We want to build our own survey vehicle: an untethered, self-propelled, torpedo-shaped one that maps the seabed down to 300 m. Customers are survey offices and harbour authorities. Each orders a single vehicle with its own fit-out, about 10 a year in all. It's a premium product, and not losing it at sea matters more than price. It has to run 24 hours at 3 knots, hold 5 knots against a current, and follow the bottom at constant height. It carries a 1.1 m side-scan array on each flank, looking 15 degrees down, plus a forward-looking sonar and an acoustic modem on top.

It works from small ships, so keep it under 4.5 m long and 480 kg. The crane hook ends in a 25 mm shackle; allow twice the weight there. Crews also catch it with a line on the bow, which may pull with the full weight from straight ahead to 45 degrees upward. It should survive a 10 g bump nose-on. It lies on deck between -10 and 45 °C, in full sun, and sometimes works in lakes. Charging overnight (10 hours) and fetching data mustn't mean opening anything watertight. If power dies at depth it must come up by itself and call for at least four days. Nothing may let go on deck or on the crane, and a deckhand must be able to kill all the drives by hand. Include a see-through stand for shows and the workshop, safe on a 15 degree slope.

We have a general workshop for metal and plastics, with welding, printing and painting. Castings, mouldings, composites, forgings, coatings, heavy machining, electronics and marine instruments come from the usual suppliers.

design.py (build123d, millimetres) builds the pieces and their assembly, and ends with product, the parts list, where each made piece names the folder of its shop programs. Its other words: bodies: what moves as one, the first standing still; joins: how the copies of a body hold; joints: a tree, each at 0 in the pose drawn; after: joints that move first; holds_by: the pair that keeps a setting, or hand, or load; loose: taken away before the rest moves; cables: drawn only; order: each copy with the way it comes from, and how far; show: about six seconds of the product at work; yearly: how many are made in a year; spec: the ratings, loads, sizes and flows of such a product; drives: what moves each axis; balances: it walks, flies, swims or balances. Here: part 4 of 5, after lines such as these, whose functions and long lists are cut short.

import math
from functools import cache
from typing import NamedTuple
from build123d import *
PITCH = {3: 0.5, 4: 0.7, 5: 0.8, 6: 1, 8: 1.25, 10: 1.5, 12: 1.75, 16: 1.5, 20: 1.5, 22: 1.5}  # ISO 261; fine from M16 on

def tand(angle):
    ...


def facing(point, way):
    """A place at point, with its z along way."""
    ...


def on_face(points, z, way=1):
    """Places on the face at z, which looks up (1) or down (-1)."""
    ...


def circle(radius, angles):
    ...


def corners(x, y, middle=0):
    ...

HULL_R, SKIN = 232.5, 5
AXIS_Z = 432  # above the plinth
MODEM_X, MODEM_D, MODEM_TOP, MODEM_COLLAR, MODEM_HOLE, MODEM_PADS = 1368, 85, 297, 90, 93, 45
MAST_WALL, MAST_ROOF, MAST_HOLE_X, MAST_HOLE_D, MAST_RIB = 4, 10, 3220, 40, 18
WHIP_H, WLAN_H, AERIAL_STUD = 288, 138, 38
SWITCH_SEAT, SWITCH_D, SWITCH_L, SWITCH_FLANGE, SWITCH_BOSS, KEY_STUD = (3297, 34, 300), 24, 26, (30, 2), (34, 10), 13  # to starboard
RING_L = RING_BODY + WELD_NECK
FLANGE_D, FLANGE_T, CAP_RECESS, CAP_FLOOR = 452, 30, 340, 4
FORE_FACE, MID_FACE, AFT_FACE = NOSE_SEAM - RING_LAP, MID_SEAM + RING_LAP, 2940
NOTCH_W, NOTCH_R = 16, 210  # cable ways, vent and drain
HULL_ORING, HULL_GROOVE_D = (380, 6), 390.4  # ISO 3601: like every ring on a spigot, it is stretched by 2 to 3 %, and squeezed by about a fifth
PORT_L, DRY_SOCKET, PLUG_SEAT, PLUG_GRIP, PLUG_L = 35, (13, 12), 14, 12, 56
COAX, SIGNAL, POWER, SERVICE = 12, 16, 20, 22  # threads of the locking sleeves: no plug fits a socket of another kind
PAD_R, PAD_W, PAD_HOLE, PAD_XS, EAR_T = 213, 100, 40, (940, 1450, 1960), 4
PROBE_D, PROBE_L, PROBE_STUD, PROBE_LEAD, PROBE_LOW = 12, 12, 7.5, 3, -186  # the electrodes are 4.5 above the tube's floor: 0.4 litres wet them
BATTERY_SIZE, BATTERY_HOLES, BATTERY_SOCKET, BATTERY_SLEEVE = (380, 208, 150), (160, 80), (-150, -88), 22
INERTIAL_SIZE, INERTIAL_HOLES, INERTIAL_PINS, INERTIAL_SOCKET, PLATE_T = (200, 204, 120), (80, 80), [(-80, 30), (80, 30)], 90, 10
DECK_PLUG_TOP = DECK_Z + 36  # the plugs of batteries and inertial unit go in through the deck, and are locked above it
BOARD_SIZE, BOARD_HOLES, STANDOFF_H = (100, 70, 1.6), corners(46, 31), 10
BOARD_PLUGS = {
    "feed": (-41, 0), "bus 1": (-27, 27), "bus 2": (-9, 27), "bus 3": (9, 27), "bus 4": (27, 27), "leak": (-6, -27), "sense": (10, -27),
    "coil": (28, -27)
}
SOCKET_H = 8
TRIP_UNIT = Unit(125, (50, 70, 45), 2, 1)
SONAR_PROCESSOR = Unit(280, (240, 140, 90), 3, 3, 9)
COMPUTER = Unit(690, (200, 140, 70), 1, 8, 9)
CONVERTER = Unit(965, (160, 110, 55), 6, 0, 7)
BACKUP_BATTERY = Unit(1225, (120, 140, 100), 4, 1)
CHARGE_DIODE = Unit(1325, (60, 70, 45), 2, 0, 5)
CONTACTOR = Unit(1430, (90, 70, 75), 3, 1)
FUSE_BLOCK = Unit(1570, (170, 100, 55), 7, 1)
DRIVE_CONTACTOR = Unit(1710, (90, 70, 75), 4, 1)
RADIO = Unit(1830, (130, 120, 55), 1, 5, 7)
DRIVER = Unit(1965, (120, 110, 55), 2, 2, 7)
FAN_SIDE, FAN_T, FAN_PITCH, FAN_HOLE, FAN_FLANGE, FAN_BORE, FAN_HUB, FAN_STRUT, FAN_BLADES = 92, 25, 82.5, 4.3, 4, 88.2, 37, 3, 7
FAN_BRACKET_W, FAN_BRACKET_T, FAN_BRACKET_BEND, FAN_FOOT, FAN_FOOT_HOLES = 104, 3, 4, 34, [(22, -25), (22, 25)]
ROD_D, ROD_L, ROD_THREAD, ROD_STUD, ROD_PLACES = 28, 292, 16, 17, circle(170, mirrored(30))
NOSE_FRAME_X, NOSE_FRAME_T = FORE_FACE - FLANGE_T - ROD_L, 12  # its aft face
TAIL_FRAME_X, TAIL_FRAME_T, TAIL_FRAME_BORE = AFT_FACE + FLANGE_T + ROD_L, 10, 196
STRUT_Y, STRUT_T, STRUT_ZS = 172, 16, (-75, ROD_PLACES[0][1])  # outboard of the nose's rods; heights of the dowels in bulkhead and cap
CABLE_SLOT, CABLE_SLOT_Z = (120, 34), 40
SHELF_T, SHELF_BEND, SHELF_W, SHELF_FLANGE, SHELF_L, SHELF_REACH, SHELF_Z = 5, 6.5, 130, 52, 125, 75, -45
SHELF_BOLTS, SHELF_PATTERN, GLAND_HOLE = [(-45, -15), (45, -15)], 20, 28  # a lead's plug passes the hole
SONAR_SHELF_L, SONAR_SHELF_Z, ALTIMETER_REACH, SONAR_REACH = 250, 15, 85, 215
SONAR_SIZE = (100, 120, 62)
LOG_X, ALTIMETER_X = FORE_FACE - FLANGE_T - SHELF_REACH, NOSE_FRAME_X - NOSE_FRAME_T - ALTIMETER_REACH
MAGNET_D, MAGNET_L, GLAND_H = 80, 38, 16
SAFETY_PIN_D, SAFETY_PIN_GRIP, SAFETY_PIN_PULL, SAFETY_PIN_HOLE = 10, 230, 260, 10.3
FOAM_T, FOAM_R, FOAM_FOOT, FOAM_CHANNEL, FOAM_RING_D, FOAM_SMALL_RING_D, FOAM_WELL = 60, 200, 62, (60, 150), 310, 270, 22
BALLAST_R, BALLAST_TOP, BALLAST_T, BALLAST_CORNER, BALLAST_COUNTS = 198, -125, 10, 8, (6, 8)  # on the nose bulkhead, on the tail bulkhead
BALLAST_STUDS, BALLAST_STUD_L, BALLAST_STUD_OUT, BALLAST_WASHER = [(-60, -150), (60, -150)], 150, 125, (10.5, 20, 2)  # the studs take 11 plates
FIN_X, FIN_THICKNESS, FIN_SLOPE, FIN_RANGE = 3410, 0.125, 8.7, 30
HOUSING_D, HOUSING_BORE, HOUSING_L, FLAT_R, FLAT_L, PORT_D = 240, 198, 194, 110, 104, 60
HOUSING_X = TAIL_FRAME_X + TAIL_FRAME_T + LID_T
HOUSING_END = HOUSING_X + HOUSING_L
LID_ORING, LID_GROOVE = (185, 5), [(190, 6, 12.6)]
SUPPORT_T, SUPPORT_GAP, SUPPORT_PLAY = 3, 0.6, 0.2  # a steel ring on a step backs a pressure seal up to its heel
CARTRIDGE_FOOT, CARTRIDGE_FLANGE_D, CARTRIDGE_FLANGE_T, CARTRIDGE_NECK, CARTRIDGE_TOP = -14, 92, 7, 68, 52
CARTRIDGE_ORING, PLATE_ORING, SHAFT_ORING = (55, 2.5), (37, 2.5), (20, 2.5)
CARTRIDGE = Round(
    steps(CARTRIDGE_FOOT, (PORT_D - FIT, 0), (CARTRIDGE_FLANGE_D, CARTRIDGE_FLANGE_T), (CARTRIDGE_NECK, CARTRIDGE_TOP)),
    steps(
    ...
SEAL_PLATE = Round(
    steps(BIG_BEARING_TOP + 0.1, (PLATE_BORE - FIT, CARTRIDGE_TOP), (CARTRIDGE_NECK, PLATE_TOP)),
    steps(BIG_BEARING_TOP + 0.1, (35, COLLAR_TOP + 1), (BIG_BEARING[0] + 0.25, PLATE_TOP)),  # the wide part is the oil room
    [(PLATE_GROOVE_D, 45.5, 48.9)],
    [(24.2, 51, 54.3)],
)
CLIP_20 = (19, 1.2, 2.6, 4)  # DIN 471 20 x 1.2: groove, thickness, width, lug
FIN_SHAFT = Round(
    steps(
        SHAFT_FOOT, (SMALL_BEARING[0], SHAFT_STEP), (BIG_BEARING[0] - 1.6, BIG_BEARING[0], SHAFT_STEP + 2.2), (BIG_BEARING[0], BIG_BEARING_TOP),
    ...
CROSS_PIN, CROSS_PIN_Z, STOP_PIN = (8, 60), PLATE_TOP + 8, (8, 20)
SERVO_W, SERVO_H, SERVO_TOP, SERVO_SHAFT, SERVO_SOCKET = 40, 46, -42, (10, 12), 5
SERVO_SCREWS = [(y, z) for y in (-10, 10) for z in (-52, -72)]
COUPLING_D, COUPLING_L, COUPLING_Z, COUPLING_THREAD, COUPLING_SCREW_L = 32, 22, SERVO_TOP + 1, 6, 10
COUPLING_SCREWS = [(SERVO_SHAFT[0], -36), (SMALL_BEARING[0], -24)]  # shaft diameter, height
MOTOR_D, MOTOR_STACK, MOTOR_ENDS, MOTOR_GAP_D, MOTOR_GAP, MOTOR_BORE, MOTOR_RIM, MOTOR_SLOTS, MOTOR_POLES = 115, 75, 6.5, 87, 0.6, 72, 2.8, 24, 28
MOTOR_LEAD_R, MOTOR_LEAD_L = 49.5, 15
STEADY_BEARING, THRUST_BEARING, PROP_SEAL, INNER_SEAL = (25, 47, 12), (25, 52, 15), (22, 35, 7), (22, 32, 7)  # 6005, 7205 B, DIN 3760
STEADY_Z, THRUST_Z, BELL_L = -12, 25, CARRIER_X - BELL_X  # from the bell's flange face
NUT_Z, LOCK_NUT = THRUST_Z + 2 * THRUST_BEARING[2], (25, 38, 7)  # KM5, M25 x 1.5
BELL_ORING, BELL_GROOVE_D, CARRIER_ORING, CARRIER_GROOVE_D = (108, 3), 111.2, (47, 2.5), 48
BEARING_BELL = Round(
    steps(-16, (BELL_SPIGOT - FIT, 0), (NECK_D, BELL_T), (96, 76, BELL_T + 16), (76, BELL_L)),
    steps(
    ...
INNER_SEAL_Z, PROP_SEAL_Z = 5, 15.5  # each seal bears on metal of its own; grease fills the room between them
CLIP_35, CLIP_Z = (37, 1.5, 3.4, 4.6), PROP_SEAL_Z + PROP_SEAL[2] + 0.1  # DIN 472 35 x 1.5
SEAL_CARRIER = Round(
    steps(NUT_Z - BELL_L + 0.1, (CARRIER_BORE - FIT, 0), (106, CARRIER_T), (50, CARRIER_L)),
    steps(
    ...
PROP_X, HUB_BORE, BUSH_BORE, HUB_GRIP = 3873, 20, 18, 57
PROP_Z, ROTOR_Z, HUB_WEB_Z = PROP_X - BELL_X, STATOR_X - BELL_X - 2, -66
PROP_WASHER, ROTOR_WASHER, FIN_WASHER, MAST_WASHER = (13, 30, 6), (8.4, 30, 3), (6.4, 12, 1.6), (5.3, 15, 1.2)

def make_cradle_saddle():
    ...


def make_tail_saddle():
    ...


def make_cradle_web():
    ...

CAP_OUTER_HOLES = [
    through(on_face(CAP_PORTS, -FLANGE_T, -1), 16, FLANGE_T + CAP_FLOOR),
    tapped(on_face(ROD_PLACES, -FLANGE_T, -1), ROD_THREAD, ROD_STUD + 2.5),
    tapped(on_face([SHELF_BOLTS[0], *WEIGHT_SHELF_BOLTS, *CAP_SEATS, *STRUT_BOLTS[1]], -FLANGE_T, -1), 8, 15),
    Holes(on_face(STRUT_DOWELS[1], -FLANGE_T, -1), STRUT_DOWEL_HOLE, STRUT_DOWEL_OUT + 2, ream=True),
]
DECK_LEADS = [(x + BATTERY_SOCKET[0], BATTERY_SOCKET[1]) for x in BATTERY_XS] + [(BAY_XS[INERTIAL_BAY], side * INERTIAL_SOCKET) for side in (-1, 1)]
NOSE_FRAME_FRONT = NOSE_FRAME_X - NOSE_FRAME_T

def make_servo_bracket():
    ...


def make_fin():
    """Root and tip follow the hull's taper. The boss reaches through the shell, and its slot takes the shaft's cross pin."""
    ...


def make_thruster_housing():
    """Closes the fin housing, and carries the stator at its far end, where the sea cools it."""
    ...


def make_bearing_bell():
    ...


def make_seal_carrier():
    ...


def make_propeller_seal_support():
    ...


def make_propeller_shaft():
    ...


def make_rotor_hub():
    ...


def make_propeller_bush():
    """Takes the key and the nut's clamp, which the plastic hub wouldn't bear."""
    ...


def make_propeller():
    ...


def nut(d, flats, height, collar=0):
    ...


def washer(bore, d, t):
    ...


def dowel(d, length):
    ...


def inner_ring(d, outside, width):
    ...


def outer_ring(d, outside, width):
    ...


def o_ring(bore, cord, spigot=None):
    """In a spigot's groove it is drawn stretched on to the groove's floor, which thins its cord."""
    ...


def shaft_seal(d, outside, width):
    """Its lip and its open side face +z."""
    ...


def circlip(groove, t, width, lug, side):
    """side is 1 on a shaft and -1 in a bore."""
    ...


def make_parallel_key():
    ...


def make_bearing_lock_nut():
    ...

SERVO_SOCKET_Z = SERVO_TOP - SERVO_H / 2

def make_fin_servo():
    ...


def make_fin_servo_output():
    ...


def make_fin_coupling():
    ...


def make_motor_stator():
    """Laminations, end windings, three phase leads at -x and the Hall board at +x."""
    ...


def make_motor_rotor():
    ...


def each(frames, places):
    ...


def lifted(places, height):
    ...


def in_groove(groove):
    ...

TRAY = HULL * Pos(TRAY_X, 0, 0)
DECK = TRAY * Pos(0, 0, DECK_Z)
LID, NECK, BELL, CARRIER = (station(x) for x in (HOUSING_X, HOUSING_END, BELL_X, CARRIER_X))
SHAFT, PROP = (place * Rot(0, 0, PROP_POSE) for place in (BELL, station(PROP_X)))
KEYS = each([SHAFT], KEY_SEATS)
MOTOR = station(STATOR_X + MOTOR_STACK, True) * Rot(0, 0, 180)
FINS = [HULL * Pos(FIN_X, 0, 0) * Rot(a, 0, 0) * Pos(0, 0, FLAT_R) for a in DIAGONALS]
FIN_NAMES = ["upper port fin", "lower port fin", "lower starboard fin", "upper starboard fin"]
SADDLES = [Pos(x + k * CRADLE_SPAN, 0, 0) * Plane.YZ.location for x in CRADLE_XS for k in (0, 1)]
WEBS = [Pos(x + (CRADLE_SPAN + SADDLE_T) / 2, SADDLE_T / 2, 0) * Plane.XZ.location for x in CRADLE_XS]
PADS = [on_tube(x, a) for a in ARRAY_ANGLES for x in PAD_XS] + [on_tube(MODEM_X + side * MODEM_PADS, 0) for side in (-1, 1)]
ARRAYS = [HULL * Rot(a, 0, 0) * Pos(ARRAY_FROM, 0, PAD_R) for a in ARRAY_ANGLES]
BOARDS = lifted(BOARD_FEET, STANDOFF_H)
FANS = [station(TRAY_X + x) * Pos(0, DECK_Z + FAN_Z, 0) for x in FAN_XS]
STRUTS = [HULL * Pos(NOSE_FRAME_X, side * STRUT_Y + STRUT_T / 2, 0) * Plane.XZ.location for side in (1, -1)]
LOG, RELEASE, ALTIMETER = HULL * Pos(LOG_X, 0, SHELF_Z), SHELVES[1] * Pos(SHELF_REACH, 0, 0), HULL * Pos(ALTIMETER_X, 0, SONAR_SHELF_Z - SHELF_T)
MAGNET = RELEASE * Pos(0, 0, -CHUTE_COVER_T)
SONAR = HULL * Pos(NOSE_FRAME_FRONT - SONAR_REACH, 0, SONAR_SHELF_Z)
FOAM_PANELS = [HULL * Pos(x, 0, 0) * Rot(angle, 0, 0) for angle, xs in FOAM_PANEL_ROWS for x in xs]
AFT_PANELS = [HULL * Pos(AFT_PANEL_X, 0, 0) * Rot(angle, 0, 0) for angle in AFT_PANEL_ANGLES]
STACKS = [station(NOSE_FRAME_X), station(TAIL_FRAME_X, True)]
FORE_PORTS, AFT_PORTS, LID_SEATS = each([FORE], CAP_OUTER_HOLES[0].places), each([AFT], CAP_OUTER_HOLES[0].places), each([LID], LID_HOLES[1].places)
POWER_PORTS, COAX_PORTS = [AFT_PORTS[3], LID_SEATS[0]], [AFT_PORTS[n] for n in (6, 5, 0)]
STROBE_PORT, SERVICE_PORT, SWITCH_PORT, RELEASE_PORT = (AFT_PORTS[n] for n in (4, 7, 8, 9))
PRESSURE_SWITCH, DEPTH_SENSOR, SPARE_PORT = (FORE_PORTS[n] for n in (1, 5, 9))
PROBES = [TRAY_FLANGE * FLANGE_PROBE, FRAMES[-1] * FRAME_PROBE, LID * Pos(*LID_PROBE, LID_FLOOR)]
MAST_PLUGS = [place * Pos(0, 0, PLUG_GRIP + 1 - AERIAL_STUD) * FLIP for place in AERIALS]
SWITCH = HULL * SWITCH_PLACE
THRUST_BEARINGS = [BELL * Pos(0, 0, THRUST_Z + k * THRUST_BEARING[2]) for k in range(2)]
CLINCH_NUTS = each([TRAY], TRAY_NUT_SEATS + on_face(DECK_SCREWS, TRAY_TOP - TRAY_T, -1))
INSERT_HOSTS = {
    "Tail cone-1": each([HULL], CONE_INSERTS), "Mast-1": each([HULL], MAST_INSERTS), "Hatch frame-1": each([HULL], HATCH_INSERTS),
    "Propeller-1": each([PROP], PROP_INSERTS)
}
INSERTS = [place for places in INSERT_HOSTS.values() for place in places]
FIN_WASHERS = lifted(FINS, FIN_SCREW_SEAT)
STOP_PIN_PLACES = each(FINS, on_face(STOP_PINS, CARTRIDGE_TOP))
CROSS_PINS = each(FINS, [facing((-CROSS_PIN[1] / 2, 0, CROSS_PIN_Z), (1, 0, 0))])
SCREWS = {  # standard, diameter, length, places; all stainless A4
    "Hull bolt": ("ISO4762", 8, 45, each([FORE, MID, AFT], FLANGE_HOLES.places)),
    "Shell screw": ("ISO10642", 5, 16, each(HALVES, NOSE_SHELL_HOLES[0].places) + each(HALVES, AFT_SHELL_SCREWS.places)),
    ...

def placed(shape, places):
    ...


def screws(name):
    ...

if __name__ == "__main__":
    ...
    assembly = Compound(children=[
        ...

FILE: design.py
        *placed(circlip(*CLIP_20, 1), lifted(FINS, FIN_SHAFT.grooves[0][1] + 0.05)),  # Fin shaft circlip
        *placed(o_ring(*CARTRIDGE_ORING, CARTRIDGE), each(FINS, [in_groove(CARTRIDGE.grooves[0])])),  # Cartridge O-ring
        *placed(o_ring(*PLATE_ORING, SEAL_PLATE), each(FINS, [in_groove(SEAL_PLATE.grooves[0])])),  # Seal plate O-ring
        *placed(o_ring(*SHAFT_ORING), each(FINS, [in_groove(SEAL_PLATE.bore_grooves[0])])),  # Fin shaft O-ring
        *placed(dowel(*STOP_PIN), STOP_PIN_PLACES),  # Stop pin
        *placed(dowel(*CROSS_PIN), CROSS_PINS),  # Cross pin
        *placed(make_servo_bracket(), lifted(FINS, CARTRIDGE_FOOT)),  # Servo bracket
        *placed(make_fin_servo(), FINS),  # Fin servo
        *placed(make_fin_servo_output(), FINS),  # Fin servo output
        *placed(make_fin_coupling(), FINS),  # Fin coupling
        *placed(make_fin(), FINS),  # Fin
        *placed(washer(*FIN_WASHER), FIN_WASHERS),  # Fin washer

        NECK * make_thruster_housing(),  # Thruster housing
        MOTOR * make_motor_stator(),  # Motor stator
        MOTOR * make_motor_rotor(),  # Motor rotor
        SHAFT * make_rotor_hub(),  # Rotor hub
        BELL * Pos(0, 0, HUB_WEB_Z - ROTOR_WASHER[2]) * washer(*ROTOR_WASHER),  # Rotor washer
        BELL * make_bearing_bell(),  # Bearing bell
        BELL * in_groove(BEARING_BELL.grooves[0]) * o_ring(*BELL_ORING, BEARING_BELL),  # Bell O-ring
        SHAFT * make_propeller_shaft(),  # Propeller shaft
        BELL * Pos(0, 0, STEADY_Z) * inner_ring(*STEADY_BEARING),  # Steady bearing inner ring
        BELL * Pos(0, 0, STEADY_Z) * outer_ring(*STEADY_BEARING),  # Steady bearing outer ring
        *placed(inner_ring(*THRUST_BEARING), THRUST_BEARINGS),  # Thrust bearing inner ring
        *placed(outer_ring(*THRUST_BEARING), THRUST_BEARINGS),  # Thrust bearing outer ring
        BELL * Pos(0, 0, NUT_Z) * make_bearing_lock_nut(),  # Bearing lock nut
        CARRIER * make_seal_carrier(),  # Seal carrier
        CARRIER * in_groove(SEAL_CARRIER.grooves[0]) * o_ring(*CARRIER_ORING, SEAL_CARRIER),  # Carrier O-ring
        CARRIER * Pos(0, 0, INNER_SEAL_Z) * shaft_seal(*INNER_SEAL),  # Inner propeller shaft seal
        CARRIER * Pos(0, 0, PROP_SEAL_Z - SUPPORT_T) * make_propeller_seal_support(),  # Propeller seal support
        CARRIER * Pos(0, 0, PROP_SEAL_Z) * shaft_seal(*PROP_SEAL),  # Propeller shaft seal
        CARRIER * Pos(0, 0, CLIP_Z + 0.05) * circlip(*CLIP_35, -1),  # Seal circlip
        *placed(make_parallel_key(), KEYS),  # Parallel key
        PROP * make_propeller_bush(),  # Propeller bush
        PROP * make_propeller(),  # Propeller
        PROP * Pos(0, 0, HUB_GRIP) * washer(*PROP_WASHER),  # Propeller washer
        PROP * Pos(0, 0, HUB_GRIP + PROP_WASHER[2]) * nut(12, 18, 10.8, 3.6),  # Propeller nut

        *placed(make_cradle_saddle(), SADDLES[:3]),  # Cradle saddle
        SADDLES[3] * make_tail_saddle(),  # Tail saddle
        *placed(make_cradle_web(), WEBS),  # Cradle web

        *screws("Hull bolt"),  # Hull bolt
        *screws("Shell screw"),  # Shell screw
        *screws("Slip screw"),  # Slip screw
        *screws("Hatch screw"),  # Hatch screw
        *screws("Panel screw"),  # Panel screw
        *screws("Strap screw"),  # Strap screw
        *screws("Cone screw"),  # Cone screw
        *screws("Mast screw"),  # Mast screw
        *screws("Guard screw"),  # Guard screw
        *screws("Eye bolt"),  # Eye bolt
        *screws("Sonar screw"),  # Sonar screw
        *screws("Frame screw"),  # Frame screw
        *screws("Tray screw"),  # Tray screw
        *screws("Battery screw"),  # Battery screw
        *screws("Inertial screw"),  # Inertial screw
        *screws("Deck screw"),  # Deck screw
        *screws("Unit screw"),  # Unit screw
        *screws("Fan screw"),  # Fan screw
        *screws("Board screw"),  # Board screw
        *screws("Rod screw"),  # Rod screw
        *screws("Bail screw"),  # Bail screw
        *screws("Strut screw"),  # Strut screw
        *screws("Shelf screw"),  # Shelf screw
        *screws("Shelf bolt"),  # Shelf bolt
        *screws("Sensor screw"),  # Sensor screw
        *screws("Anode screw"),  # Anode screw
        *screws("Small anode screw"),  # Small anode screw
        *screws("Trim screw"),  # Trim screw
        *screws("Lid screw"),  # Lid screw
        *screws("Thruster screw"),  # Thruster screw
        *screws("Bell screw"),  # Bell screw
        *screws("Carrier screw"),  # Carrier screw
        *screws("Rotor screw"),  # Rotor screw
        *screws("Bush screw"),  # Bush screw
        *screws("Cartridge screw"),  # Cartridge screw
        *screws("Plate screw"),  # Plate screw
        *screws("Bracket screw"),  # Bracket screw
        *screws("Servo screw"),  # Servo screw
        *screws("Coupling screw"),  # Coupling screw
        *screws("Fin screw"),  # Fin screw
        *screws("Cradle screw"),  # Cradle screw
    ])


# ======== Wiring


def point(place, *offset):
    return (place * Pos(*offset or (0, 0, 0))).position


def axis(place):
    return Plane(place).z_dir


def rounded(vector):
    return [round(v, 3) for v in vector]


def at(x, y, z):
    return Vector(x, y, z + AXIS_Z)


def cable(d, *knees, finish="black rubber"):
    """Straight from knee to knee, with bends of 3.5 diameters' radius."""
    ways = [(b - a).normalized() for a, b in zip(knees, knees[1:])]
    spots = [(knees[0], ways[0])]
    for knee, before, after in zip(knees[1:], ways, ways[1:]):
        reach = max(3.5 * d * tand(before.get_angle(after) / 2), d)
        spots += [(knee - before * reach, before), (knee + after * reach, after)]
    return {"d": d, "finish": finish, "through": [["hull", rounded(p), rounded(way)] for p, way in spots + [(knees[-1], ways[-1])]]}


def socket(unit, side, k):
    x, y, z = unit.sockets(side)[k]
    return point(DECK, unit.x + x, y + side * SOCKET_H, z), Vector(0, side, 0)


def board_plug(board, name):
    return point(BOARDS[board], *BOARD_PLUGS[name], BOARD_SIZE[2]), axis(BOARDS[board])


def fan_lead(fan):
    return point(fan, -FAN_SIDE / 2, 0, FAN_T / 2), Vector(0, -1, 0)


def tail(port):
    """The socket at the dry end of a bulkhead fitting."""
    return point(port, 0, 0, -PORT_L - DRY_SOCKET[1]), -axis(port)


def service_loop(d, lane, start, way):
    """Hangs between the aft cap and the deck's end, so that the cap comes off far enough to be unplugged."""
    x, y = start.X + way.X * (3.5 * d + 3), start.Y - math.copysign(7 * d + 12, start.Y)
    return [
        start, Vector(x, start.Y, start.Z), at(x, start.Y, LOOP_Z), at(x, y, LOOP_Z), at(x, y, LOOM_Z), at(x + way.X * (7 * d + 10), y, LOOM_Z),
        at(start.X + way.X * 152, lane, LOOM_Z)
    ]


def loom(d, lane, start, end, finish="grey rubber"):
    """A dry cable along the deck, in the lane at this y."""
    halves = []
    for (spot, way), (other, _) in ((start, end), (end, start)):
        onward = math.copysign(1, other.X - spot.X)
        if abs(way.Y) > 0.5:
            halves.append([spot, Vector(spot.X, lane, spot.Z)])
        elif abs(way.Z) > 0.5 and abs(other.X - spot.X) < 100:
            halves.append([spot, at(spot.X, spot.Y, LOOM_Z + 40), at(other.X, lane, LOOM_Z + 40)])
        elif abs(way.Z) > 0.5:
            rise = max(LOOM_Z, spot.Z - AXIS_Z + 5 * d)
            halves.append([spot, at(spot.X, spot.Y, rise), at(spot.X + onward * 11 * d, lane, LOOM_Z)])
        elif way.X < 0:
            halves.append(service_loop(d, lane, spot, way))
        else:
            halves.append([spot, spot + way * 45, at(spot.X + onward * 105, lane, LOOM_Z)])
    return cable(d, *halves[0], *halves[1][::-1], finish=finish)


def plug(port):
    return point(port, 0, 0, PLUG_SEAT + PLUG_L)


def lead_in(port, length=35):
    """The last two knees of a wet cable that ends in this port's plug."""
    return plug(port) + axis(port) * length, plug(port)


def probe_cable(lead, board, lane):
    """From the bilge, up round the tray's starboard side; lead is its way out of the probe."""
    x, (end, _) = lead[-1].X, board_plug(board, "leak")
    onward = math.copysign(1, end.X - x)
    round_tray = [at(x, y, z) for y, z in circle(BILGE_WAY, (-76, -62, -48, -34, -5, 25))]
    return cable(
        2.5, *lead, *round_tray, at(x + onward * 60, lane, LOOM_Z), at(end.X - onward * 30, lane, LOOM_Z), at(end.X, end.Y, LOOM_Z), end, finish="grey rubber"
    )


def mast_cable(port, foot, y):
    """From a fitting in the mast, down through the shell and over the buoyancy blocks."""
    floor, way = HULL_R + 12, FOAM_CHANNEL[1] + 20
    return cable(
        4, foot, at(foot.X, foot.Y, floor), at(MAST_HOLE_X, y, floor), at(MAST_HOLE_X, y, way), at(TAIL_FRAME_X - 2 * FOAM_T - 15, y, way), *lead_in(port, 20)
    )


def servo_cable(k, name):
    """Its bight lets the lid come off far enough to be unplugged."""
    (start, way), end = board_plug(2, name), point(FINS[k], -SERVO_W / 2 - SERVO_SOCKET, 0, SERVO_SOCKET_Z)
    bight = [point(FINS[k], ahead, 0, -FLAT_R + 88) for ahead in (-85, -44)]
    return cable(4, start, start + way * 22, *bight, end - way * 19, end, finish="grey rubber")


def lid_cable(d, *lead):
    """From something on the housing lid, in a bight to the lid's supply connector."""
    end = tail(LID_SEATS[2])[0]
    return cable(d, *lead, *[Vector(HOUSING_X + 55, spot.Y, spot.Z) for spot in (lead[-1], end)], end, finish=RED)


def motor_cable(d, port, end):
    """Between the servos, and with one spare turn in the thruster's neck."""
    start, way = tail(port)
    side = math.copysign(1, start.Y)
    spare = [at(HOUSING_END - 5 + 14 * k, side * y, side * z) for k, (y, z) in enumerate(circle(45, range(0, 361, 45)))]
    return cable(d, start, start + way * 25, at(FIN_X - 35, side * 45, 0), *spare, end - way * 25, end, finish="orange rubber")


LOOM_Z, LOOP_Z, BILGE_WAY, RED = 85, -70, 179.5, "red rubber"
NOTCH_WAY = NOTCH_R + NOTCH_W / 2
CAP_FRONT, SHELF_TOP = FORE_FACE - FLANGE_T - 20, SHELF_Z + GLAND_H
*BATTERY_LEADS, INERTIAL_POWER, INERTIAL_SIGNAL = [(point(TRAY, x, y, DECK_PLUG_TOP), Vector(0, 0, 1)) for x, y in DECK_LEADS]
PROBE_LEADS = [
    [point(probe, 0, 0, PROBE_LEAD) + Vector(x, 0, z) for x, z in knees]
    for probe, knees in zip(PROBES, ([(0, PROBE_D / 2), (0, 18), (22, 18)], [(-PROBE_D / 2, 0), (-22, 0)]))
]

# Rails
#   48 V, 60 A at most: four battery modules in parallel, each with its own protection, on the fuse block.
#     The service connector under the hatch feeds the block (30 A; 4 mm2) through the charge diode, so the modules put no voltage on its pins.
#     The backup battery's charger (2 A) has a fuse of its own on the block, ahead of the main contactor: the modules or shore power revive a flat backup.
#     Behind the main contactor hang the converter and, through the drive contactor, the thruster driver (23 A, 50 A for seconds; 4 mm2).
#   24 V, 16 A: the converter. It feeds computer, sonar processor, inertial unit, fans and, through the drive contactor, the tail node (5 A) with its servos.
#   24 V, 2 A: the backup battery, or its charger. It feeds power node, nose node, and radio unit with strobe: 12 W with all radios on, and 4 W as a beacon
#     (a fix and a satellite call every ten minutes, and the strobe). Its 480 Wh last 40 hours or 5 days; the last 5 % in the modules more than doubles that.
#     Its seven cells give 21 to 29.4 V.
#   5 V, 30 mA: each node board's own regulator. The bus leads along the deck carry only the RS-485 pair and ground, and join no rails.
# Switching
#   Off: the backup battery's outlets are on only while the run plug, or the deck lead with its Ethernet, bridges two pins of the service connector.
#     Without either, both contactors are open, and only the backup's charger draws current, until the backup is full.
#   On: the power node closes the main contactor. Computer, navigation, sonars, fans and radios work, and all three leak probes are read; the drives are dead.
#   Armed: the drive contactor's coil hangs on the computer's watchdog output, in series with one pole of the stop switch; the power node reads the other.
#     The switch is closed only while the arming key is screwed into it. Key out, a broken lead, a leak or a hung computer cuts all five drives.
#   Beacon: when the fuse block's charge monitor has counted the modules down to 5 %, the power node opens the main contactor.
# Loads
#   Thruster motor: phases and Hall sensors go from the driver through the aft cap and the housing lid. It has no brake.
#   Fin servos, with their drivers and absolute encoders: 24 V and RS-485 from the tail node, 1.2 A each at most.
#   Release magnet: a permanent magnet, which holds with no current and lets go while its coil is fed. The nose node's coil output keeps the trip unit charged.
#     Once that line has been dead for 10 s, by command or by loss of power, the unit's capacitor lies on the coil through the pressure switch (0.6 A, 5 s).
#     The switch is open above 5 m of depth: afloat, on the crane and on deck the coil can't drop the weight. The safety pin is for transport, and is worked on deck.
#     On the crane, with the pin drawn, the magnet alone holds the weight, and a knock may loosen it: a second, mechanical hold is still missing.
#   Leak probes: the fore one and, on its sense loop, that of the fin housing go to the nose node; the aft one goes to the power node.
#   Fans: one outlet of the converter, 0.12 A each.
#   Depth sensor and charge monitor: 24 V and RS-485 from the nose node. Sonars and modem: sonar processor. Doppler log and altimeter: computer.
#   Aerials: radio unit, by 50 ohm coaxial leads and connectors all the way. Strobe: radio unit.
# Each lead is one round cable, however many cores it has; leads that meet at a bulkhead connector take pins of their own
CABLES = [
    *[loom(9, lane, lead, socket(FUSE_BLOCK, -1, n), RED) for lead, lane, n in zip(BATTERY_LEADS, (-134, -124, -114, -112), (0, 1, 4, 6))],
    loom(9, -109, socket(FUSE_BLOCK, -1, 2), socket(CONTACTOR, -1, 2), RED),
    loom(9, -112, socket(CHARGE_DIODE, -1, 1), tail(SERVICE_PORT), RED),
    loom(9, -110, socket(CHARGE_DIODE, -1, 0), socket(FUSE_BLOCK, -1, 5), RED),
    loom(9, -142, socket(CONTACTOR, -1, 1), socket(DRIVE_CONTACTOR, -1, 0), RED),
    loom(9, -124, socket(DRIVE_CONTACTOR, -1, 3), socket(DRIVER, -1, 1), RED),
    loom(7, -118, socket(CONTACTOR, -1, 0), socket(CONVERTER, -1, 5), RED),
    loom(9, -100, socket(DRIVER, -1, 0), tail(AFT_PORTS[3]), "orange rubber"),
    loom(5, -108, socket(CONVERTER, -1, 0), socket(COMPUTER, -1, 0), RED),
    loom(5, -114, socket(CONVERTER, -1, 1), socket(SONAR_PROCESSOR, -1, 2), RED),
    loom(5, -108, socket(CONVERTER, -1, 2), INERTIAL_POWER, RED),
    loom(6, -132, socket(CONVERTER, -1, 3), socket(DRIVE_CONTACTOR, -1, 1), RED),
    *[loom(3, -100 + 8 * k, socket(CONVERTER, -1, 4), fan_lead(fan), RED) for k, fan in enumerate(FANS)],
    loom(6, -134, socket(DRIVE_CONTACTOR, -1, 2), tail(AFT_PORTS[2]), RED),
    loom(4, -120, socket(FUSE_BLOCK, -1, 3), socket(BACKUP_BATTERY, -1, 3), RED),
    loom(4, -112, socket(BACKUP_BATTERY, -1, 0), board_plug(0, "feed"), RED),
    loom(4, -116, socket(BACKUP_BATTERY, -1, 2), board_plug(1, "feed"), RED),
    loom(4, -149, socket(BACKUP_BATTERY, -1, 1), socket(RADIO, -1, 0), RED),
    loom(4, 138, socket(BACKUP_BATTERY, 1, 0), tail(SERVICE_PORT)),
    loom(4, 112, board_plug(1, "coil"), socket(CONTACTOR, 1, 0)),
    loom(4, 128, socket(COMPUTER, 1, 7), tail(SWITCH_PORT)),
    loom(4, 122, tail(SWITCH_PORT), socket(DRIVE_CONTACTOR, 1, 0)),
    loom(4, -120, tail(SWITCH_PORT), board_plug(1, "sense")),
    loom(4, 96, board_plug(0, "coil"), socket(TRIP_UNIT, 1, 0)),
    loom(4, -60, tail(PRESSURE_SWITCH), socket(TRIP_UNIT, -1, 0)),
    loom(4, -128, socket(TRIP_UNIT, -1, 1), tail(RELEASE_PORT)),
    loom(4, -100, tail(DEPTH_SENSOR), board_plug(0, "bus 1")),
    loom(6, -112, tail(FORE_PORTS[0]), socket(SONAR_PROCESSOR, -1, 0)),
    loom(6, -120, tail(FORE_PORTS[6]), socket(SONAR_PROCESSOR, -1, 1)),
    loom(6, 104, tail(FORE_PORTS[4]), socket(SONAR_PROCESSOR, 1, 0)),
    loom(6, 112, tail(FORE_PORTS[2]), socket(SONAR_PROCESSOR, 1, 1)),
    loom(6, 120, tail(FORE_PORTS[3]), socket(COMPUTER, 1, 1)),
    loom(6, 128, tail(FORE_PORTS[7]), socket(COMPUTER, 1, 2)),
    loom(5, 108, socket(SONAR_PROCESSOR, 1, 2), socket(COMPUTER, 1, 0)),
    loom(4, 108, INERTIAL_SIGNAL, socket(COMPUTER, 1, 5)),
    loom(5, 116, socket(COMPUTER, 1, 3), socket(RADIO, 1, 0)),
    loom(5, 110, socket(COMPUTER, 1, 6), tail(SERVICE_PORT)),
    loom(4, 98, socket(COMPUTER, 1, 4), board_plug(1, "bus 2")),
    loom(4, 136, board_plug(0, "bus 4"), board_plug(1, "bus 1")),
    loom(4, 124, board_plug(1, "bus 3"), socket(DRIVER, 1, 0)),
    loom(4, 132, board_plug(1, "bus 4"), tail(AFT_PORTS[2])),
    loom(5, 92, socket(DRIVER, 1, 1), tail(AFT_PORTS[1])),
    *[loom(4, 98 + 6 * k, socket(RADIO, 1, 4 - k), tail(port)) for k, port in enumerate([STROBE_PORT, *COAX_PORTS])],
    *[probe_cable(lead, board, 84) for board, lead in enumerate(PROBE_LEADS)],
    loom(2.5, -126, tail(AFT_PORTS[2]), board_plug(0, "sense")),
    # wet, in the nose
    *[
        cable(
            6, *[point(array, -ahead, 0, NOTCH_WAY - PAD_R) for ahead in (0, 30)], at(FORE_FACE + RING_L + 25, side * NOTCH_WAY, 0),
            at(CAP_FRONT, side * NOTCH_WAY, 0), at(plug(port).X - 35, side * (STRUT_Y - 25), 0), *lead_in(port)
        )
        for array, side, port in zip(ARRAYS, (-1, 1), (FORE_PORTS[0], FORE_PORTS[4]))
    ],
    cable(
        6, at(MODEM_X - MODEM_COLLAR / 2, 0, NOTCH_WAY + 3), at(MODEM_X - MODEM_COLLAR, 0, NOTCH_WAY + 3), at(CAP_FRONT, 0, NOTCH_WAY),
        at(plug(FORE_PORTS[6]).X - 35, 0, 185), *lead_in(FORE_PORTS[6])
    ),
    cable(6, at(LOG_X, 0, SHELF_TOP), at(LOG_X, 0, 5), at(plug(FORE_PORTS[3]).X - 35, 56, 5), *lead_in(FORE_PORTS[3])),
    cable(
        6, point(SONAR, SONAR_SIZE[0] / 2 + GLAND_H, 0, CABLE_SLOT_Z - SONAR_SHELF_Z), at(ALTIMETER_X - 35, 0, CABLE_SLOT_Z),
        at(ALTIMETER_X + 10, -30, CABLE_SLOT_Z + 4), at(NOSE_FRAME_X + 2 * FOAM_T + 10, -15, CABLE_SLOT_Z + 4), *lead_in(FORE_PORTS[2])
    ),
    cable(
        5, point(ALTIMETER, 0, 0, GLAND_H), at(ALTIMETER_X, 0, CABLE_SLOT_Z + 7), at(NOSE_FRAME_FRONT - 20, 20, CABLE_SLOT_Z + 7),
        at(plug(FORE_PORTS[7]).X - 60, 28, CABLE_SLOT_Z + 7), *lead_in(FORE_PORTS[7], 50)
    ),
    # wet, in the tail
    cable(5, *[point(MAGNET, 0, 0, GLAND_H + rise) for rise in (0, 40)], *lead_in(RELEASE_PORT, 45)),
    *[cable(d, *lead_in(AFT_PORTS[n], 25)[::-1], *lead_in(port, 60)) for d, n, port in ((9, 3, LID_SEATS[0]), (5, 1, LID_SEATS[1]))],
    cable(7, *lead_in(AFT_PORTS[2], 35)[::-1], *lead_in(LID_SEATS[2])),
    *[mast_cable(port, point(place, 0, 0, PLUG_L), y) for port, place, y in zip([STROBE_PORT, *COAX_PORTS], MAST_PLUGS, (-10, 0, 5, 10))],
    mast_cable(SWITCH_PORT, point(SWITCH, 0, 0, 5 - SWITCH_L) - Vector(0, 0, SWITCH_D / 2), -5),
    # dry, in the fin housing
    motor_cable(9, LID_SEATS[0], point(MOTOR, -MOTOR_LEAD_R, 0, MOTOR_STACK + MOTOR_ENDS + MOTOR_LEAD_L)),
    motor_cable(5, LID_SEATS[1], point(MOTOR, MOTOR_LEAD_R, 0, MOTOR_STACK + MOTOR_ENDS + 2.5)),
    *[servo_cable(k, name) for k, name in enumerate(("bus 1", "bus 2", "bus 3", "bus 4"))],
    lid_cable(5, board_plug(2, "feed")[0]),
    lid_cable(2.5, *[point(PROBES[2], 0, PROBE_D / 2 + rise, PROBE_LEAD) for rise in (0, 12)]),
    # dry, from the charge monitor
    loom(4, 104, socket(FUSE_BLOCK, 1, 0), board_plug(0, "bus 3")),
]

# ======== Pieces

ALUMINIUM, SHEET, STAINLESS = "aluminium 6061-T6", "aluminium 5052-H32", "stainless steel 316"
YELLOW, BLACK, PALE, HARD_COAT = "#f4d908 paint", "#111113 paint", "#d6d4cc paint", "#5b5e60 anodised aluminium"
MADE = [
    (ALUMINIUM, HARD_COAT, "Fore tube, Aft tube, Hull ring, Joint ring, End cap, Side rib, Hull pad, Keel rib, Lift pad"),
    (ALUMINIUM, HARD_COAT, "Nose bulkhead, Tail bulkhead, Frame rod, Frame strut, Weight chute"),
    (ALUMINIUM, HARD_COAT, "Fin housing, Housing lid, Fin cartridge, Seal plate, Thruster housing, Bearing bell, Seal carrier"),
    (ALUMINIUM, "aluminium", "Inertial plate, Rotor hub"),
    (SHEET, "aluminium", "Battery tray, Tray flange, Electronics deck, Fan bracket"),
    (SHEET, HARD_COAT, "Payload shelf, Sonar shelf, Chute cover"),
    (STAINLESS, "stainless steel", "Fin shaft, Propeller shaft, Propeller bush, Servo bracket, Fin seal support, Propeller seal support"),
    (STAINLESS, "stainless steel", "Recovery bail, Cheek frame, Cheek brace, Cheek foot, Cheek strap"),
    (STAINLESS, PALE, "Eye base, Lifting eye, Eye gusset, Trim weight, Ballast plate"),
    ("mild steel S235", YELLOW, "Drop weight"),
    ("ASA", YELLOW, "Upper nose shell, Lower nose shell, Upper aft shell, Lower aft shell, Top fairing, Belly fairing"),
    ("ASA", "#1b1b1e plastic", "Sonar panel"),
    ("PA12", YELLOW, "Tail cone, Mast, Hatch cover"),
    ("PA12", "white plastic", "Hatch frame"),
    ("PA12", BLACK, "Nose window"),
    ("PA12", "#26272a paint", "Fin"),
    ("PA12", "#c2a874 paint", "Propeller"),
    ("HDPE", "#dcdace plastic", "Modem guard, Tray frame"),
    # rigid closed-cell SAN foam of 200 kg/m3 for 300 m
    ("foam", "#e08a3c plastic", "Buoyancy block, Buoyancy arch, Buoyancy ring, Small buoyancy ring, Buoyancy panel, Aft buoyancy panel"),
    ("acrylic", "clear", "Cradle saddle, Tail saddle, Cradle web"),
    ("FR4", "green", "Node board"),
]


def thread(d, start, end, male=False):
    return {"male": male, "d": d, "pitch": 1.5 if d == LOCK_NUT[0] else PITCH[d], "from": rounded(start), "to": rounded(end)}


def threads_in(places, d, depth):
    return [thread(d, place.position, point(place, 0, 0, -depth)) for place in places]


def stud(d, z0, z1):
    return thread(d, (0, 0, z0), (0, 0, z1), True)


def socket_thread(sleeve, x, y, z):
    return thread(sleeve, (x, y, z), (x, y, z + PLUG_GRIP), True)

def unit(name, finish, grams, threads=(), material="aluminium"):
    return {"bought": name, "finish": finish, "material": material, "grams": grams, **({"threads": list(threads)} if threads else {})}


def boxed_unit(name, finish, grams, box):
    return unit(name, finish, grams, threads_in(on_face(box.holes(), 0, -1), 5, 12))


def standard(name, finish="stainless steel", material=STAINLESS):
    return {"bought": name, "finish": finish, "material": material}


def subsea_connector(kind, sleeve, grams):
    threads = [PORT_STEM, stud(sleeve, PLUG_SEAT, PLUG_SEAT + PLUG_GRIP)]
    return unit(f"subsea bulkhead connector M16 x 1.5 with face seal, {kind}, 70 bar", "stainless steel", grams, threads, STAINLESS)


def locking_plug(kind, sleeve, finish, grams):
    return unit(f"{kind}, keyed, with locking sleeve M{sleeve}", finish, grams, [thread(sleeve, (0, 0, 0), (0, 0, PLUG_GRIP + 1))], "acetal (POM)")


def seal_ring(size):
    return standard("ORING {}x{}".format(*size), "black rubber", "rubber NBR")


PORT_STEM, AERIAL_THREAD = stud(16, 0, -PORT_L), stud(12, 0, -AERIAL_STUD)
HANGING = threads_in(on_face(corners(SHELF_PATTERN, SHELF_PATTERN), 0), 6, 14)
SERVO = "geared brushless servo actuator 40 x 40, 24 V 15 W, 225:1, 5 N m rated, 10 N m peak, absolute output encoder, RS-485"
MOTOR_NAME = "frameless torque motor 115 x 75, bore 72, 48 V, 12 N m at 23 A, 34 N m peak, Hall sensors"
PROP_SEAL_KIND = "sprung carbon-PTFE lip in an NBR-covered case, 50 bar at 1 m/s"
FAN_NAME = "axial fan 92 x 92 x 25, 24 V 3 W, 87 m3/h"
PIECES = {
    name: {"folder": name.lower().replace(" ", "_"), "material": material, "finish": finish}
    for material, finish, names in MADE for name in names.split(", ")
}
PIECES["Frame rod"]["threads"] = [stud(ROD_THREAD, -3, -ROD_STUD)]
PIECES["End cap"]["threads"] = threads_in(CAP_OUTER_HOLES[1].places, ROD_THREAD, CAP_OUTER_HOLES[1].thread)
PIECES |= {
    name: standard(f"{kind} {d}x{length}" if kind == "TAPPING" else f"{kind} M{d}x{length} A4 with nylon patch")
    for name, (kind, d, length, _) in SCREWS.items()
}
PIECES["Slip screw"] = standard("wafer-head socket screw M5 x 14, head 14 x 1.5, A4 with nylon patch") | {"threads": [stud(5, 0, -SCREWS["Slip screw"][2])]}
PIECES["Hull bolt"]["bought"] += ", threaded up to the head"
PIECES["Trim screw"]["bought"] += " and nylon tip"  # spares the rod's coat
for name in ("Shell screw", "Slip screw", "Hatch screw"):
    PIECES[name]["finish"] = YELLOW
PIECES |= {
    "Hull O-ring": seal_ring(HULL_ORING),
    "Housing O-ring": seal_ring(LID_ORING),
    "Cartridge O-ring": seal_ring(CARTRIDGE_ORING),
    "Seal plate O-ring": seal_ring(PLATE_ORING),
    "Fin shaft O-ring": seal_ring(SHAFT_ORING),
    "Bell O-ring": seal_ring(BELL_ORING),
    "Carrier O-ring": seal_ring(CARRIER_ORING),
    "Threaded insert": standard("INSERT M5x8"),
    "Clinch nut": standard("CLINCH M5"),
    "Grommet": unit("push-in rubber grommet for a 40 mm hole, bore 34, 3 mm panel", "black rubber", 7, material="rubber") | {"flexible": True},
    "Seam cord": unit("closed-cell sponge cord 5 x 5, EPDM, joined to a ring of 455", "#d6d4cc rubber", 18, material="rubber EPDM"),
    "Mid seam cord": unit("hollow EPDM profile 10 x 5, wall 0.8, vented, joined to a ring of 455", "#d6d4cc rubber", 36, material="rubber EPDM"),
    "Vent bush": unit("nylon bush for a 10 mm hole, bore 6, domed head 15 x 7", YELLOW, 1, material="PA6"),
    "Safety pin": standard(f"detent pin {SAFETY_PIN_D} x {SAFETY_PIN_GRIP} with ring, stainless"),
    "Aerial nut": standard("ISO7040 M12"),
    "Shelf nut": standard("ISO7040 M8"),
    "Propeller nut": standard("ISO7040 M12"),
    "Fan nut": standard("ISO10511 M4"),
    "Ballast stud": standard(f"ROD M10x{BALLAST_STUD_L}"),
    "Stud nut": standard("ISO4032 M10"),
    "Ballast nut": standard("ISO7040 M10"),
    "Ballast washer": standard("ISO7089 M10"),
    "Tray dowel": standard("ISO2338 8x20"),
    "Strut dowel": standard("ISO2338 8x24"),
    "Plate dowel": standard("ISO2338 6x24"),
    "Log dowel": standard("ISO2338 6x12"),
    "Stop pin": standard("grooved pin ISO 8740 8 x 20, A4"),
    "Cross pin": standard("centre-grooved pin ISO 8742 8 x 60, A4"),
    "Mast washer": standard("large washer DIN 9021 5.3 x 15 x 1.2, A4"),
    "Rotor washer": standard("shaft end washer 8.4 x 30 x 3, A4"),
    "Propeller washer": standard("heavy washer DIN 7349 13 x 30 x 6, A4"),
    "Fin washer": standard("ISO7089 M6"),
    "Parallel key": standard("parallel key DIN6885 A 6 x 6 x 40, A4"),
    "Fin shaft circlip": standard("shaft circlip DIN 471 20 x 1.2, stainless", material="stainless spring steel 301") | {"flexible": True},
    "Seal circlip": standard("bore circlip DIN 472 35 x 1.5, stainless", material="stainless spring steel 301") | {"flexible": True},
    "Bearing lock nut": standard("self-locking bearing nut KM5, M25 x 1.5") | {"threads": [thread(25, (0, 0, 0), (0, 0, LOCK_NUT[2]))]},
    "Board standoff": standard("hexagon standoff M3 x 10, male and female") | {
        "threads": [stud(3, 0, -6), thread(3, (0, 0, STANDOFF_H), (0, 0, STANDOFF_H - 7))]
    },
    **{f"{name} {ring} ring": {"bought": bearing, "finish": "stainless steel"} for ring in ("inner", "outer") for name, bearing in (
        ("Outer fin bearing", "BEARING 6004"), ("Inner fin bearing", "BEARING 6201"), ("Steady bearing", "BEARING 6005"),
        ("Thrust bearing", "angular contact ball bearing 7205 B, 25 x 52 x 15"),
    )},
    "Fin shaft seal": unit("rotary pressure shaft seal 20 x 35 x 7, fabric and NBR, 50 bar", "black rubber", 10, material="rubber NBR"),
    "Propeller shaft seal": unit(f"rotary pressure shaft seal 22 x 35 x 7, {PROP_SEAL_KIND}", "black rubber", 10, material="rubber NBR"),
    "Inner propeller shaft seal": unit(f"rotary pressure shaft seal 22 x 32 x 7, {PROP_SEAL_KIND}", "black rubber", 7, material="rubber NBR"),
    "Fin servo": unit(SERVO, "#b0245e paint", 270, threads_in([facing((SERVO_W / 2, y, z), (1, 0, 0)) for y, z in SERVO_SCREWS], 3, 7)),
    "Fin servo output": unit(SERVO, "steel", 20, material="steel C45"),
    "Fin coupling": unit(
        "backlash-free shaft coupling 32 x 22, bores 10 and 12, 12 N m", "aluminium", 40,
        threads_in([facing((-COUPLING_D / 2, 0, z), (-1, 0, 0)) for _, z in COUPLING_SCREWS], COUPLING_THREAD, (COUPLING_D - SERVO_SHAFT[0]) / 2)
    ),
    "Motor stator": unit(MOTOR_NAME, "copper", 2140, material="laminated silicon steel"),
    "Motor rotor": unit(MOTOR_NAME, "nickel", 1000, material="steel ring with neodymium magnets"),
    "Bulkhead connector": subsea_connector("8 pins, 300 V 10 A", SIGNAL, 80),
    "Cable plug": locking_plug("subsea cable plug, 8 pins, 300 V 10 A", SIGNAL, "#b5231c plastic", 35),
    "Power connector": subsea_connector("3 pins, 300 V 50 A", POWER, 110),
    "Power plug": locking_plug("subsea cable plug, 3 pins, 300 V 50 A", POWER, "orange plastic", 50),
    "Coaxial connector": subsea_connector("coaxial, 50 ohm, to 3 GHz", COAX, 70),
    "Coaxial plug": locking_plug("subsea coaxial plug, 50 ohm, to 3 GHz", COAX, "black plastic", 20),
    "Strobe plug": locking_plug("subsea cable plug, 2 pins, 300 V 5 A", COAX, "#b5231c plastic", 20),
    "Service connector": subsea_connector("2 pins 300 V 50 A and 6 signal pins", SERVICE, 120),
    "Run plug": locking_plug("subsea shorting plug", SERVICE, "green plastic", 45),
    "Battery plug": locking_plug("circular power plug, 2 pins, 60 V 60 A", BATTERY_SLEEVE, "#b5231c plastic", 55),
    "Inertial plug": locking_plug("circular plug, 8 pins, 60 V 5 A", SIGNAL, "black plastic", 35),
    "Depth sensor": unit(
        "digital pressure transmitter 40 bar, 0.05 %, resolves 1 mbar, 24 V, RS-485, M16 x 1.5 with face seal", "stainless steel", 120, [PORT_STEM], STAINLESS
    ),
    "Pressure switch": unit(
        "pressure switch, normally open, closes at 1.5 bar absolute, bears 60 bar, 24 V 2 A, M16 x 1.5 with face seal", "stainless steel", 120, [PORT_STEM],
        STAINLESS
    ),
    "Blanking plug": unit("blanking plug M16 x 1.5 with face seal, 70 bar", "stainless steel", 80, [PORT_STEM], STAINLESS),
    "Vacuum port": unit("vacuum port with O-ring cap and relief valve 0.35 bar, M16 x 1.5", "stainless steel", 95, [PORT_STEM], STAINLESS),
    "Leak probe": unit("leak probe, two ring electrodes, M5 stud", "white plastic", 4, [stud(5, 0, -PROBE_STUD)], "acetal (POM)"),
    "Anode": unit("zinc anode, disc 60 x 18", "zinc", 285, material="zinc"),
    "Small anode": unit("zinc anode, disc 40 x 12", "zinc", 85, material="zinc"),
    "Pinger": unit("underwater locator beacon 37.5 kHz with its own cell, M8 stud", "orange paint", 190, [stud(8, 0, -12)]),
    "Doppler log": unit("Doppler velocity log, four beams, 600 kHz, 24 V 8 W, 300 m", "#1f3f77 plastic", 3500, HANGING, "acetal (POM)"),
    "Altimeter": unit("echo-sounding altimeter 200 kHz, 24 V 2 W, 300 m", "black plastic", 1100, HANGING, "acetal (POM)"),
    "Forward sonar": unit(
        "forward-looking multibeam sonar 750 kHz, 24 V 18 W, 300 m", "black plastic", 1400,
        threads_in(on_face(corners(SHELF_PATTERN, SHELF_PATTERN), 0, -1), 6, 14), "acetal (POM)"
    ),
    "Release magnet": unit(
        "permanent holding magnet with release coil (energise to release), potted, 80 x 38, 24 V 15 W, 1200 N", "nickel", 1250, HANGING, "stainless steel 430"
    ),
    "Side-scan array": unit("side-scan sonar transducer array 300 kHz, potted ceramic, 1100 long", "#3a3a3c plastic", 3200, material="polyurethane"),
    "Acoustic modem": unit("acoustic modem and positioning head 25 kHz, 24 V, 300 m", "#4b4b4e plastic", 1100, material="polyurethane"),
    "Strobe": unit("LED strobe 24 V 2 W, potted, M12 stud", "#3a3840 plastic", 45, [AERIAL_THREAD], "PC"),
    "Radio whip": unit("UHF whip antenna, potted, M12 stud", "#202326 plastic", 110, [AERIAL_THREAD], "PVC"),
    "Wireless aerial": unit("WLAN antenna 2.4 GHz, potted, M12 stud", "#26282b plastic", 120, [AERIAL_THREAD], "PVC"),
    "Satellite aerial": unit("GNSS and Iridium antenna, potted, M12 stud", "#2b2b30 plastic", 130, [AERIAL_THREAD], "PVC"),
    "Stop switch": unit(
        "magnetic reed stop switch, two poles, normally open, potted, 24 V 0.5 A", "black plastic", 20,
        threads_in(on_face([(0, 0)], SWITCH_FLANGE[1]), 12, KEY_STUD + 3), "PVC"
    ),
    "Arming key": unit("magnet key for a reed switch, M12 thumb screw", "red plastic", 10, [stud(12, 0, -KEY_STUD)], "acetal (POM)"),
    "Battery module": unit(
        "lithium-ion battery module 13S, 48 V 70 Ah, 3360 Wh, with protection board and thermistors", "#27479b paint", 21500,
        threads_in(on_face(corners(*BATTERY_HOLES), 0, -1), 6, 12) + [socket_thread(BATTERY_SLEEVE, *BATTERY_SOCKET, BATTERY_SIZE[2] - PLUG_GRIP)]
    ),
    "Inertial unit": unit(
        "fibre-optic inertial navigation unit, 24 V 18 W", "#c9a43a paint", 5500,
        threads_in(on_face(corners(*INERTIAL_HOLES), 0, -1), 6, 15) + [socket_thread(SIGNAL, 0, side * INERTIAL_SOCKET, INERTIAL_SIZE[2]) for side in (-1, 1)]
    ),
    "Sonar processor": boxed_unit("sonar transceiver and recorder, 24 V 70 W", "#2a2a2c paint", 4200, SONAR_PROCESSOR),
    "Vehicle computer": boxed_unit("fanless computer with Ethernet switch, RS-485 ports and watchdog output, 24 V 25 W", "#2a2a2c paint", 2200, COMPUTER),
    "Converter": boxed_unit("DC-DC converter 48 V to 24 V 400 W, five fused outlets", "aluminium", 1300, CONVERTER),
    "Main contactor": boxed_unit("sealed DC contactor 48 V 100 A, coil 24 V 2 W with suppressor, precharge, fused outlets", "#2a2a2c paint", 600, CONTACTOR),
    "Drive contactor": boxed_unit("sealed DC contactor, two poles, 48 V 60 A, coil 24 V 2 W with suppressor, precharge", "#2a2a2c paint", 600, DRIVE_CONTACTOR),
    "Charge diode": boxed_unit("ideal-diode module 60 V 40 A", "aluminium", 220, CHARGE_DIODE),
    "Fuse block": boxed_unit("bus bar and fuse block 48 V 100 A, seven ways, with shunt and charge monitor, RS-485", "#b5231c paint", 950, FUSE_BLOCK),
    "Backup battery": boxed_unit(
        "backup battery, lithium-ion 24 V 20 Ah, with 48 V power-path charger, fused outlets, enable input, protection board and thermistor", "#27479b paint",
        3100, BACKUP_BATTERY
    ),
    "Trip unit": boxed_unit("capacitor trip unit 24 V 1 F, with off-delay relay and interlock input", "#6c7075 paint", 180, TRIP_UNIT),
    "Fan frame": unit(FAN_NAME, "black plastic", 50, material="PBT-GF30"),
    "Fan impeller": unit(FAN_NAME, "dark grey plastic", 34, material="PBT-GF30"),
    "Radio unit": boxed_unit("radio unit: UHF modem, WLAN, GNSS and Iridium beacon, 24 V 8 W", "#6c7075 paint", 900, RADIO),
    "Thruster driver": boxed_unit("brushless motor driver 48 V, 25 A continuous, 50 A peak, Hall inputs, RS-485", "aluminium", 850, DRIVER),
}

# ======== Bodies, joins and order of assembly


def named(name, numbers):
    """Copies of a piece: so many, or those with these numbers."""
    return [f"{name}-{n}" for n in (range(1, numbers + 1) if isinstance(numbers, int) else numbers)]


def share(k, count):
    """The numbers of the k-th set of so many copies."""
    return range(k * count + 1, (k + 1) * count + 1)


def inserts_of(host):
    """The numbers of the threaded inserts that this copy takes."""
    owners = [name for name, places in INSERT_HOSTS.items() for _ in places]
    return [k + 1 for k, name in enumerate(owners) if name == host]


def foot_nuts(k):
    """The clinch nuts of the k-th fan bracket."""
    return named("Clinch nut", [len(CLINCH_NUTS) + n for n in share(k, len(FAN_FOOT_HOLES))])


def put(copies, way=None, travel=0, **more):
    copies = [copies] if isinstance(copies, str) else copies
    return {"put": copies, **({"from": rounded(way), "travel": travel} if way is not None else {}), **more}


def inserted(name, places, numbers, travel):
    """Steps for copies that go in along their own axes, those of one direction together."""
    ways = {}
    for n in numbers:
        ways.setdefault(tuple(rounded(axis(places[n - 1]))), []).append(n)
    return [put(named(name, ns), way, travel) for way, ns in ways.items()]


def driven(name, numbers=None, travel=0):
    _, _, length, places = SCREWS[name]
    return inserted(name, places, numbers or share(0, len(places)), travel or length + 5)


def with_inserts(host):
    return [put(host), *inserted("Threaded insert", INSERTS, inserts_of(host), 15)]


def sidelong(name, numbers):
    """Screws that are brought in from the side, and then driven along the hull."""
    _, _, length, places = SCREWS[name]
    outward = [Vector(0, place.position.Y, place.position.Z - AXIS_Z).normalized() for place in places]
    return [put(f"{name}-{n}", path=[rounded(axis(places[n - 1]) * (length + 5)), rounded(outward[n - 1] * 40)]) for n in numbers]


def stretched(name, numbers):
    """Rings that are sprung open and dropped into their grooves."""
    return put(named(name, numbers), in_place="opened")


def group(name, *order):
    return {"group": name, "steps": list(order)}


def bearing(name, n):
    return [f"{name} inner ring-{n}", f"{name} outer ring-{n}"]


AHEAD, ASTERN, ABOVE, BELOW, PORT, STARBOARD = (-1, 0, 0), (1, 0, 0), (0, 0, 1), (0, 0, -1), (0, -1, 0), (0, 1, 0)
DROP_WAY, FAN_NAMES = -axis(MAGNET), ["processor fan", "computer fan"]
DECK_UNITS = [
    f"{name}-1" for name in (
        "Sonar processor", "Backup battery", "Vehicle computer", "Converter", "Main contactor", "Fuse block", "Charge diode", "Drive contactor", "Radio unit",
        "Thruster driver", "Trip unit"
    )
]
TURNS_WITH_FIN = (
    "Fin", "Fin shaft", "Cross pin", "Fin screw", "Fin washer", "Fin coupling", "Fin servo output", "Fin shaft circlip",
    "Outer fin bearing inner ring", "Inner fin bearing inner ring"
)
TURNS_WITH_PROPELLER = (
    "Propeller", "Propeller bush", "Propeller shaft", "Propeller nut", "Propeller washer", "Rotor hub", "Motor rotor", "Rotor washer", "Rotor screw",
    "Bearing lock nut", "Steady bearing inner ring"
)
BODIES = {
    "hull": ["Fore tube-1"],
    "propeller": [
        *[f"{name}-1" for name in TURNS_WITH_PROPELLER], *named("Thrust bearing inner ring", 2), *named("Parallel key", 2), *named("Bush screw", 4),
        *named("Threaded insert", inserts_of("Propeller-1")),
    ],
    **{fin: [f"{name}-{k + 1}" for name in TURNS_WITH_FIN] + named("Coupling screw", share(k, 2)) for k, fin in enumerate(FIN_NAMES)},
    **{fan: [f"Fan impeller-{k + 1}"] for k, fan in enumerate(FAN_NAMES)},
    "drop weight": ["Drop weight-1"],
    "safety pin": ["Safety pin-1"],
}
JOINS = [
    # TIG butt welds through the whole wall, X-rayed
    *[[ring, "Fore tube-1", "weld"] for ring in named("Hull ring", 2)],
    *[[ring, "Aft tube-1", "weld"] for ring in ("Joint ring-1", "Hull ring-3")],
    # TIG fillet welds
    *[[piece, "Fore tube-1", "weld"] for piece in [*named("Side rib", 4), *named("Hull pad", len(PADS)), "Keel rib-1", "Lift pad-1"]],
    ["Tray flange-1", "Battery tray-1", "weld"],
    *[["Cheek frame-1", piece, "weld"] for piece in ("Recovery bail-1", *named("Cheek brace", 2), *named("Cheek foot", 2))],
    *[[f"Cheek brace-{n}", f"Cheek foot-{n}", "weld"] for n in (1, 2)],
    ["Weight chute-1", "Chute cover-1", "weld"],
    *[[piece, "Eye base-1", "weld"] for piece in ("Lifting eye-1", "Eye gusset-1")],
    # Bonds
    ["Nose window-1", "Upper nose shell-1", "glue"],
    ["Hatch frame-1", "Upper aft shell-1", "glue"],
    ["Stop switch-1", "Mast-1", "glue"],
    ["Motor stator-1", "Thruster housing-1", "glue"],
    ["Motor rotor-1", "Rotor hub-1", "glue"],
    *[
        [f"Buoyancy block-{n}", other, "glue"]
        for n, other in ((1, "Buoyancy block-2"), (2, "Nose bulkhead-1"), (3, "Buoyancy block-4"), (4, "Tail bulkhead-1"))
    ],
    *[[arch, "Fin housing-1", "glue"] for arch in named("Buoyancy arch", 2)],
    *[[ring, "Thruster housing-1", "glue"] for ring in [*named("Buoyancy ring", 2), "Small buoyancy ring-1"]],
    *[[panel, "Fore tube-1", "glue"] for panel in named("Buoyancy panel", len(FOAM_PANELS))],
    *[[panel, "Aft tube-1", "glue"] for panel in named("Aft buoyancy panel", len(AFT_PANELS))],
    ["Seam cord-1", "Hull ring-1", "glue"],
    ["Mid seam cord-1", "Hull ring-2", "glue"],
    *[[bush, "Top fairing-1", "glue"] for bush in named("Vent bush", 2)],
    *[[saddle, f"Cradle web-{n}", "glue"] for saddle, n in (("Cradle saddle-1", 1), ("Cradle saddle-2", 1), ("Cradle saddle-3", 2), ("Tail saddle-1", 2))],
    ["Belly fairing-1", "Cradle saddle-2", "rests"],
    ["Lower aft shell-1", "Cradle saddle-3", "rests"],
    # The knurled inserts are melted in, the clinch nuts are swaged in, and the pins are drawn without their grooves and oversize
    *[[f"Threaded insert-{n}", host, "press"] for host in INSERT_HOSTS for n in inserts_of(host)],
    *[[nut_copy, "Battery tray-1", "press"] for nut_copy in named("Clinch nut", len(CLINCH_NUTS))],
    *[[nut_copy, f"Fan bracket-{k + 1}", "press"] for k in range(len(FANS)) for nut_copy in foot_nuts(k)],
    *[[pin, "End cap-1", "press"] for pin in named("Tray dowel", 2)],
    *[[pin, f"Frame strut-{k + 1}", "press"] for k in range(len(STRUTS)) for pin in named("Strut dowel", share(k, 2))],
    *[[pin, "Inertial plate-1", "press"] for pin in named("Plate dowel", 2)],
    *[[pin, "Payload shelf-1", "press"] for pin in named("Log dowel", 2)],
    *[[f"Stop pin-{n}", f"Seal plate-{k + 1}", "press"] for k in range(4) for n in share(k, 4)],
    # The shafts' k5 seats are drawn at nominal size; the outer fin bearings and the thrust pair are a push fit that a spigot closes in
    *[
        [f"{piece}-{n}", f"Fin shaft-{n}", "press"]
        for n in share(0, 4) for piece in ("Cross pin", "Outer fin bearing inner ring", "Inner fin bearing inner ring")
    ],
    *[
        [f"{piece}-{n}", f"Fin cartridge-{n}", "press"]
        for n in share(0, 4) for piece in ("Fin shaft seal", "Outer fin bearing outer ring", "Inner fin bearing outer ring")
    ],
    *[[ring, "Propeller shaft-1", "press"] for ring in ("Steady bearing inner ring-1", *named("Thrust bearing inner ring", 2))],
    *[[ring, "Bearing bell-1", "press"] for ring in ("Steady bearing outer ring-1", *named("Thrust bearing outer ring", 2))],
    *[[seal, "Seal carrier-1", "press"] for seal in ("Inner propeller shaft seal-1", "Propeller shaft seal-1")],
]


def fin_drive(k):
    n, out = k + 1, axis(FINS[k])
    return [
        group(
            f"seal plate {n}", put(f"Seal plate-{n}"), stretched("Seal plate O-ring", [n]), stretched("Fin shaft O-ring", [n]),
            put(named("Stop pin", share(k, 4)), out, 15)
        ),
        group(f"fin shaft {n}", put(f"Fin shaft-{n}"), put(bearing("Outer fin bearing", n), -out, 75), stretched("Fin shaft circlip", [n])),
        group(
            f"fin drive {n}",
            put(f"Fin cartridge-{n}"), stretched("Cartridge O-ring", [n]), put(bearing("Inner fin bearing", n), out, 70),
            put(f"Fin seal support-{n}", out, 45), put(f"Fin shaft seal-{n}", out, 40), put(f"@fin shaft {n}", out, 90),
            put(f"@seal plate {n}", out, 60), *driven("Plate screw", share(k, 4), 30), put(f"Cross pin-{n}", AHEAD, 70),
            put(f"Servo bracket-{n}", -out, 20), *driven("Bracket screw", share(k, 3)), put(f"Fin coupling-{n}", -out, 50),
            put([f"Fin servo-{n}", f"Fin servo output-{n}"], -out, 55), *driven("Servo screw", share(k, 4)), *driven("Coupling screw", share(k, 2)),
        ),
    ]


def fan_unit(k):
    """The nuts go into the frame's open corners from the side."""
    n = k + 1
    return group(
        f"fan {n}", put(f"Fan bracket-{n}"), put(foot_nuts(k), ABOVE, 5), put([f"Fan frame-{n}", f"Fan impeller-{n}"], ASTERN, 10),
        *driven("Fan screw", share(k, 4)),
        *[put(named("Fan nut", share(2 * k + j, 2)), path=[[9, 0, 0], [0, side * 15, 0]]) for j, side in enumerate((-1, 1))],
    )


def ballast_studs(k):
    return [put(named("Ballast stud", share(k, 2)), axis(STACKS[k]), 30), put(named("Stud nut", share(k, 2)), -axis(STACKS[k]), 20)]


def ballast_stack(k):
    """Each plate is lifted in from below, and pushed along the studs."""
    way, first = axis(STACKS[k]), sum(BALLAST_COUNTS[:k]) + 1
    plates = [
        put(f"Ballast plate-{first + j}", path=[rounded(way * (BALLAST_STUD_OUT + 2 - j * BALLAST_T)), [0, 0, -120]]) for j in range(BALLAST_COUNTS[k])
    ]
    free = BALLAST_STUD_OUT + 2 - BALLAST_COUNTS[k] * BALLAST_T
    return [*plates, *[put(named(name, share(k, 2)), path=[rounded(way * free), [0, 0, -120]]) for name in ("Ballast washer", "Ballast nut")]]


def node(k, way):
    return [put(named("Board standoff", share(k, 4)), way, 10), put(f"Node board-{k + 1}", way, 20), *driven("Board screw", share(k, 4))]


# The two hull weldments are machined and anodised before anything else goes on, and each cable is laid as its units go in
SUBASSEMBLIES = [
    group(
        "fore hull", put("Fore tube-1"), put("Hull ring-1", AHEAD, 10), put("Hull ring-2", ASTERN, 10),
        put(named("Side rib", (1, 2)), PORT, 60), put(named("Side rib", (3, 4)), STARBOARD, 60),
        *[put(named("Hull pad", share(k, len(PAD_XS))), axis(array), 40) for k, array in enumerate(ARRAYS)],
        put([*named("Hull pad", (7, 8)), "Lift pad-1"], ABOVE, 40),
        put("Keel rib-1", BELOW, 100),
    ),
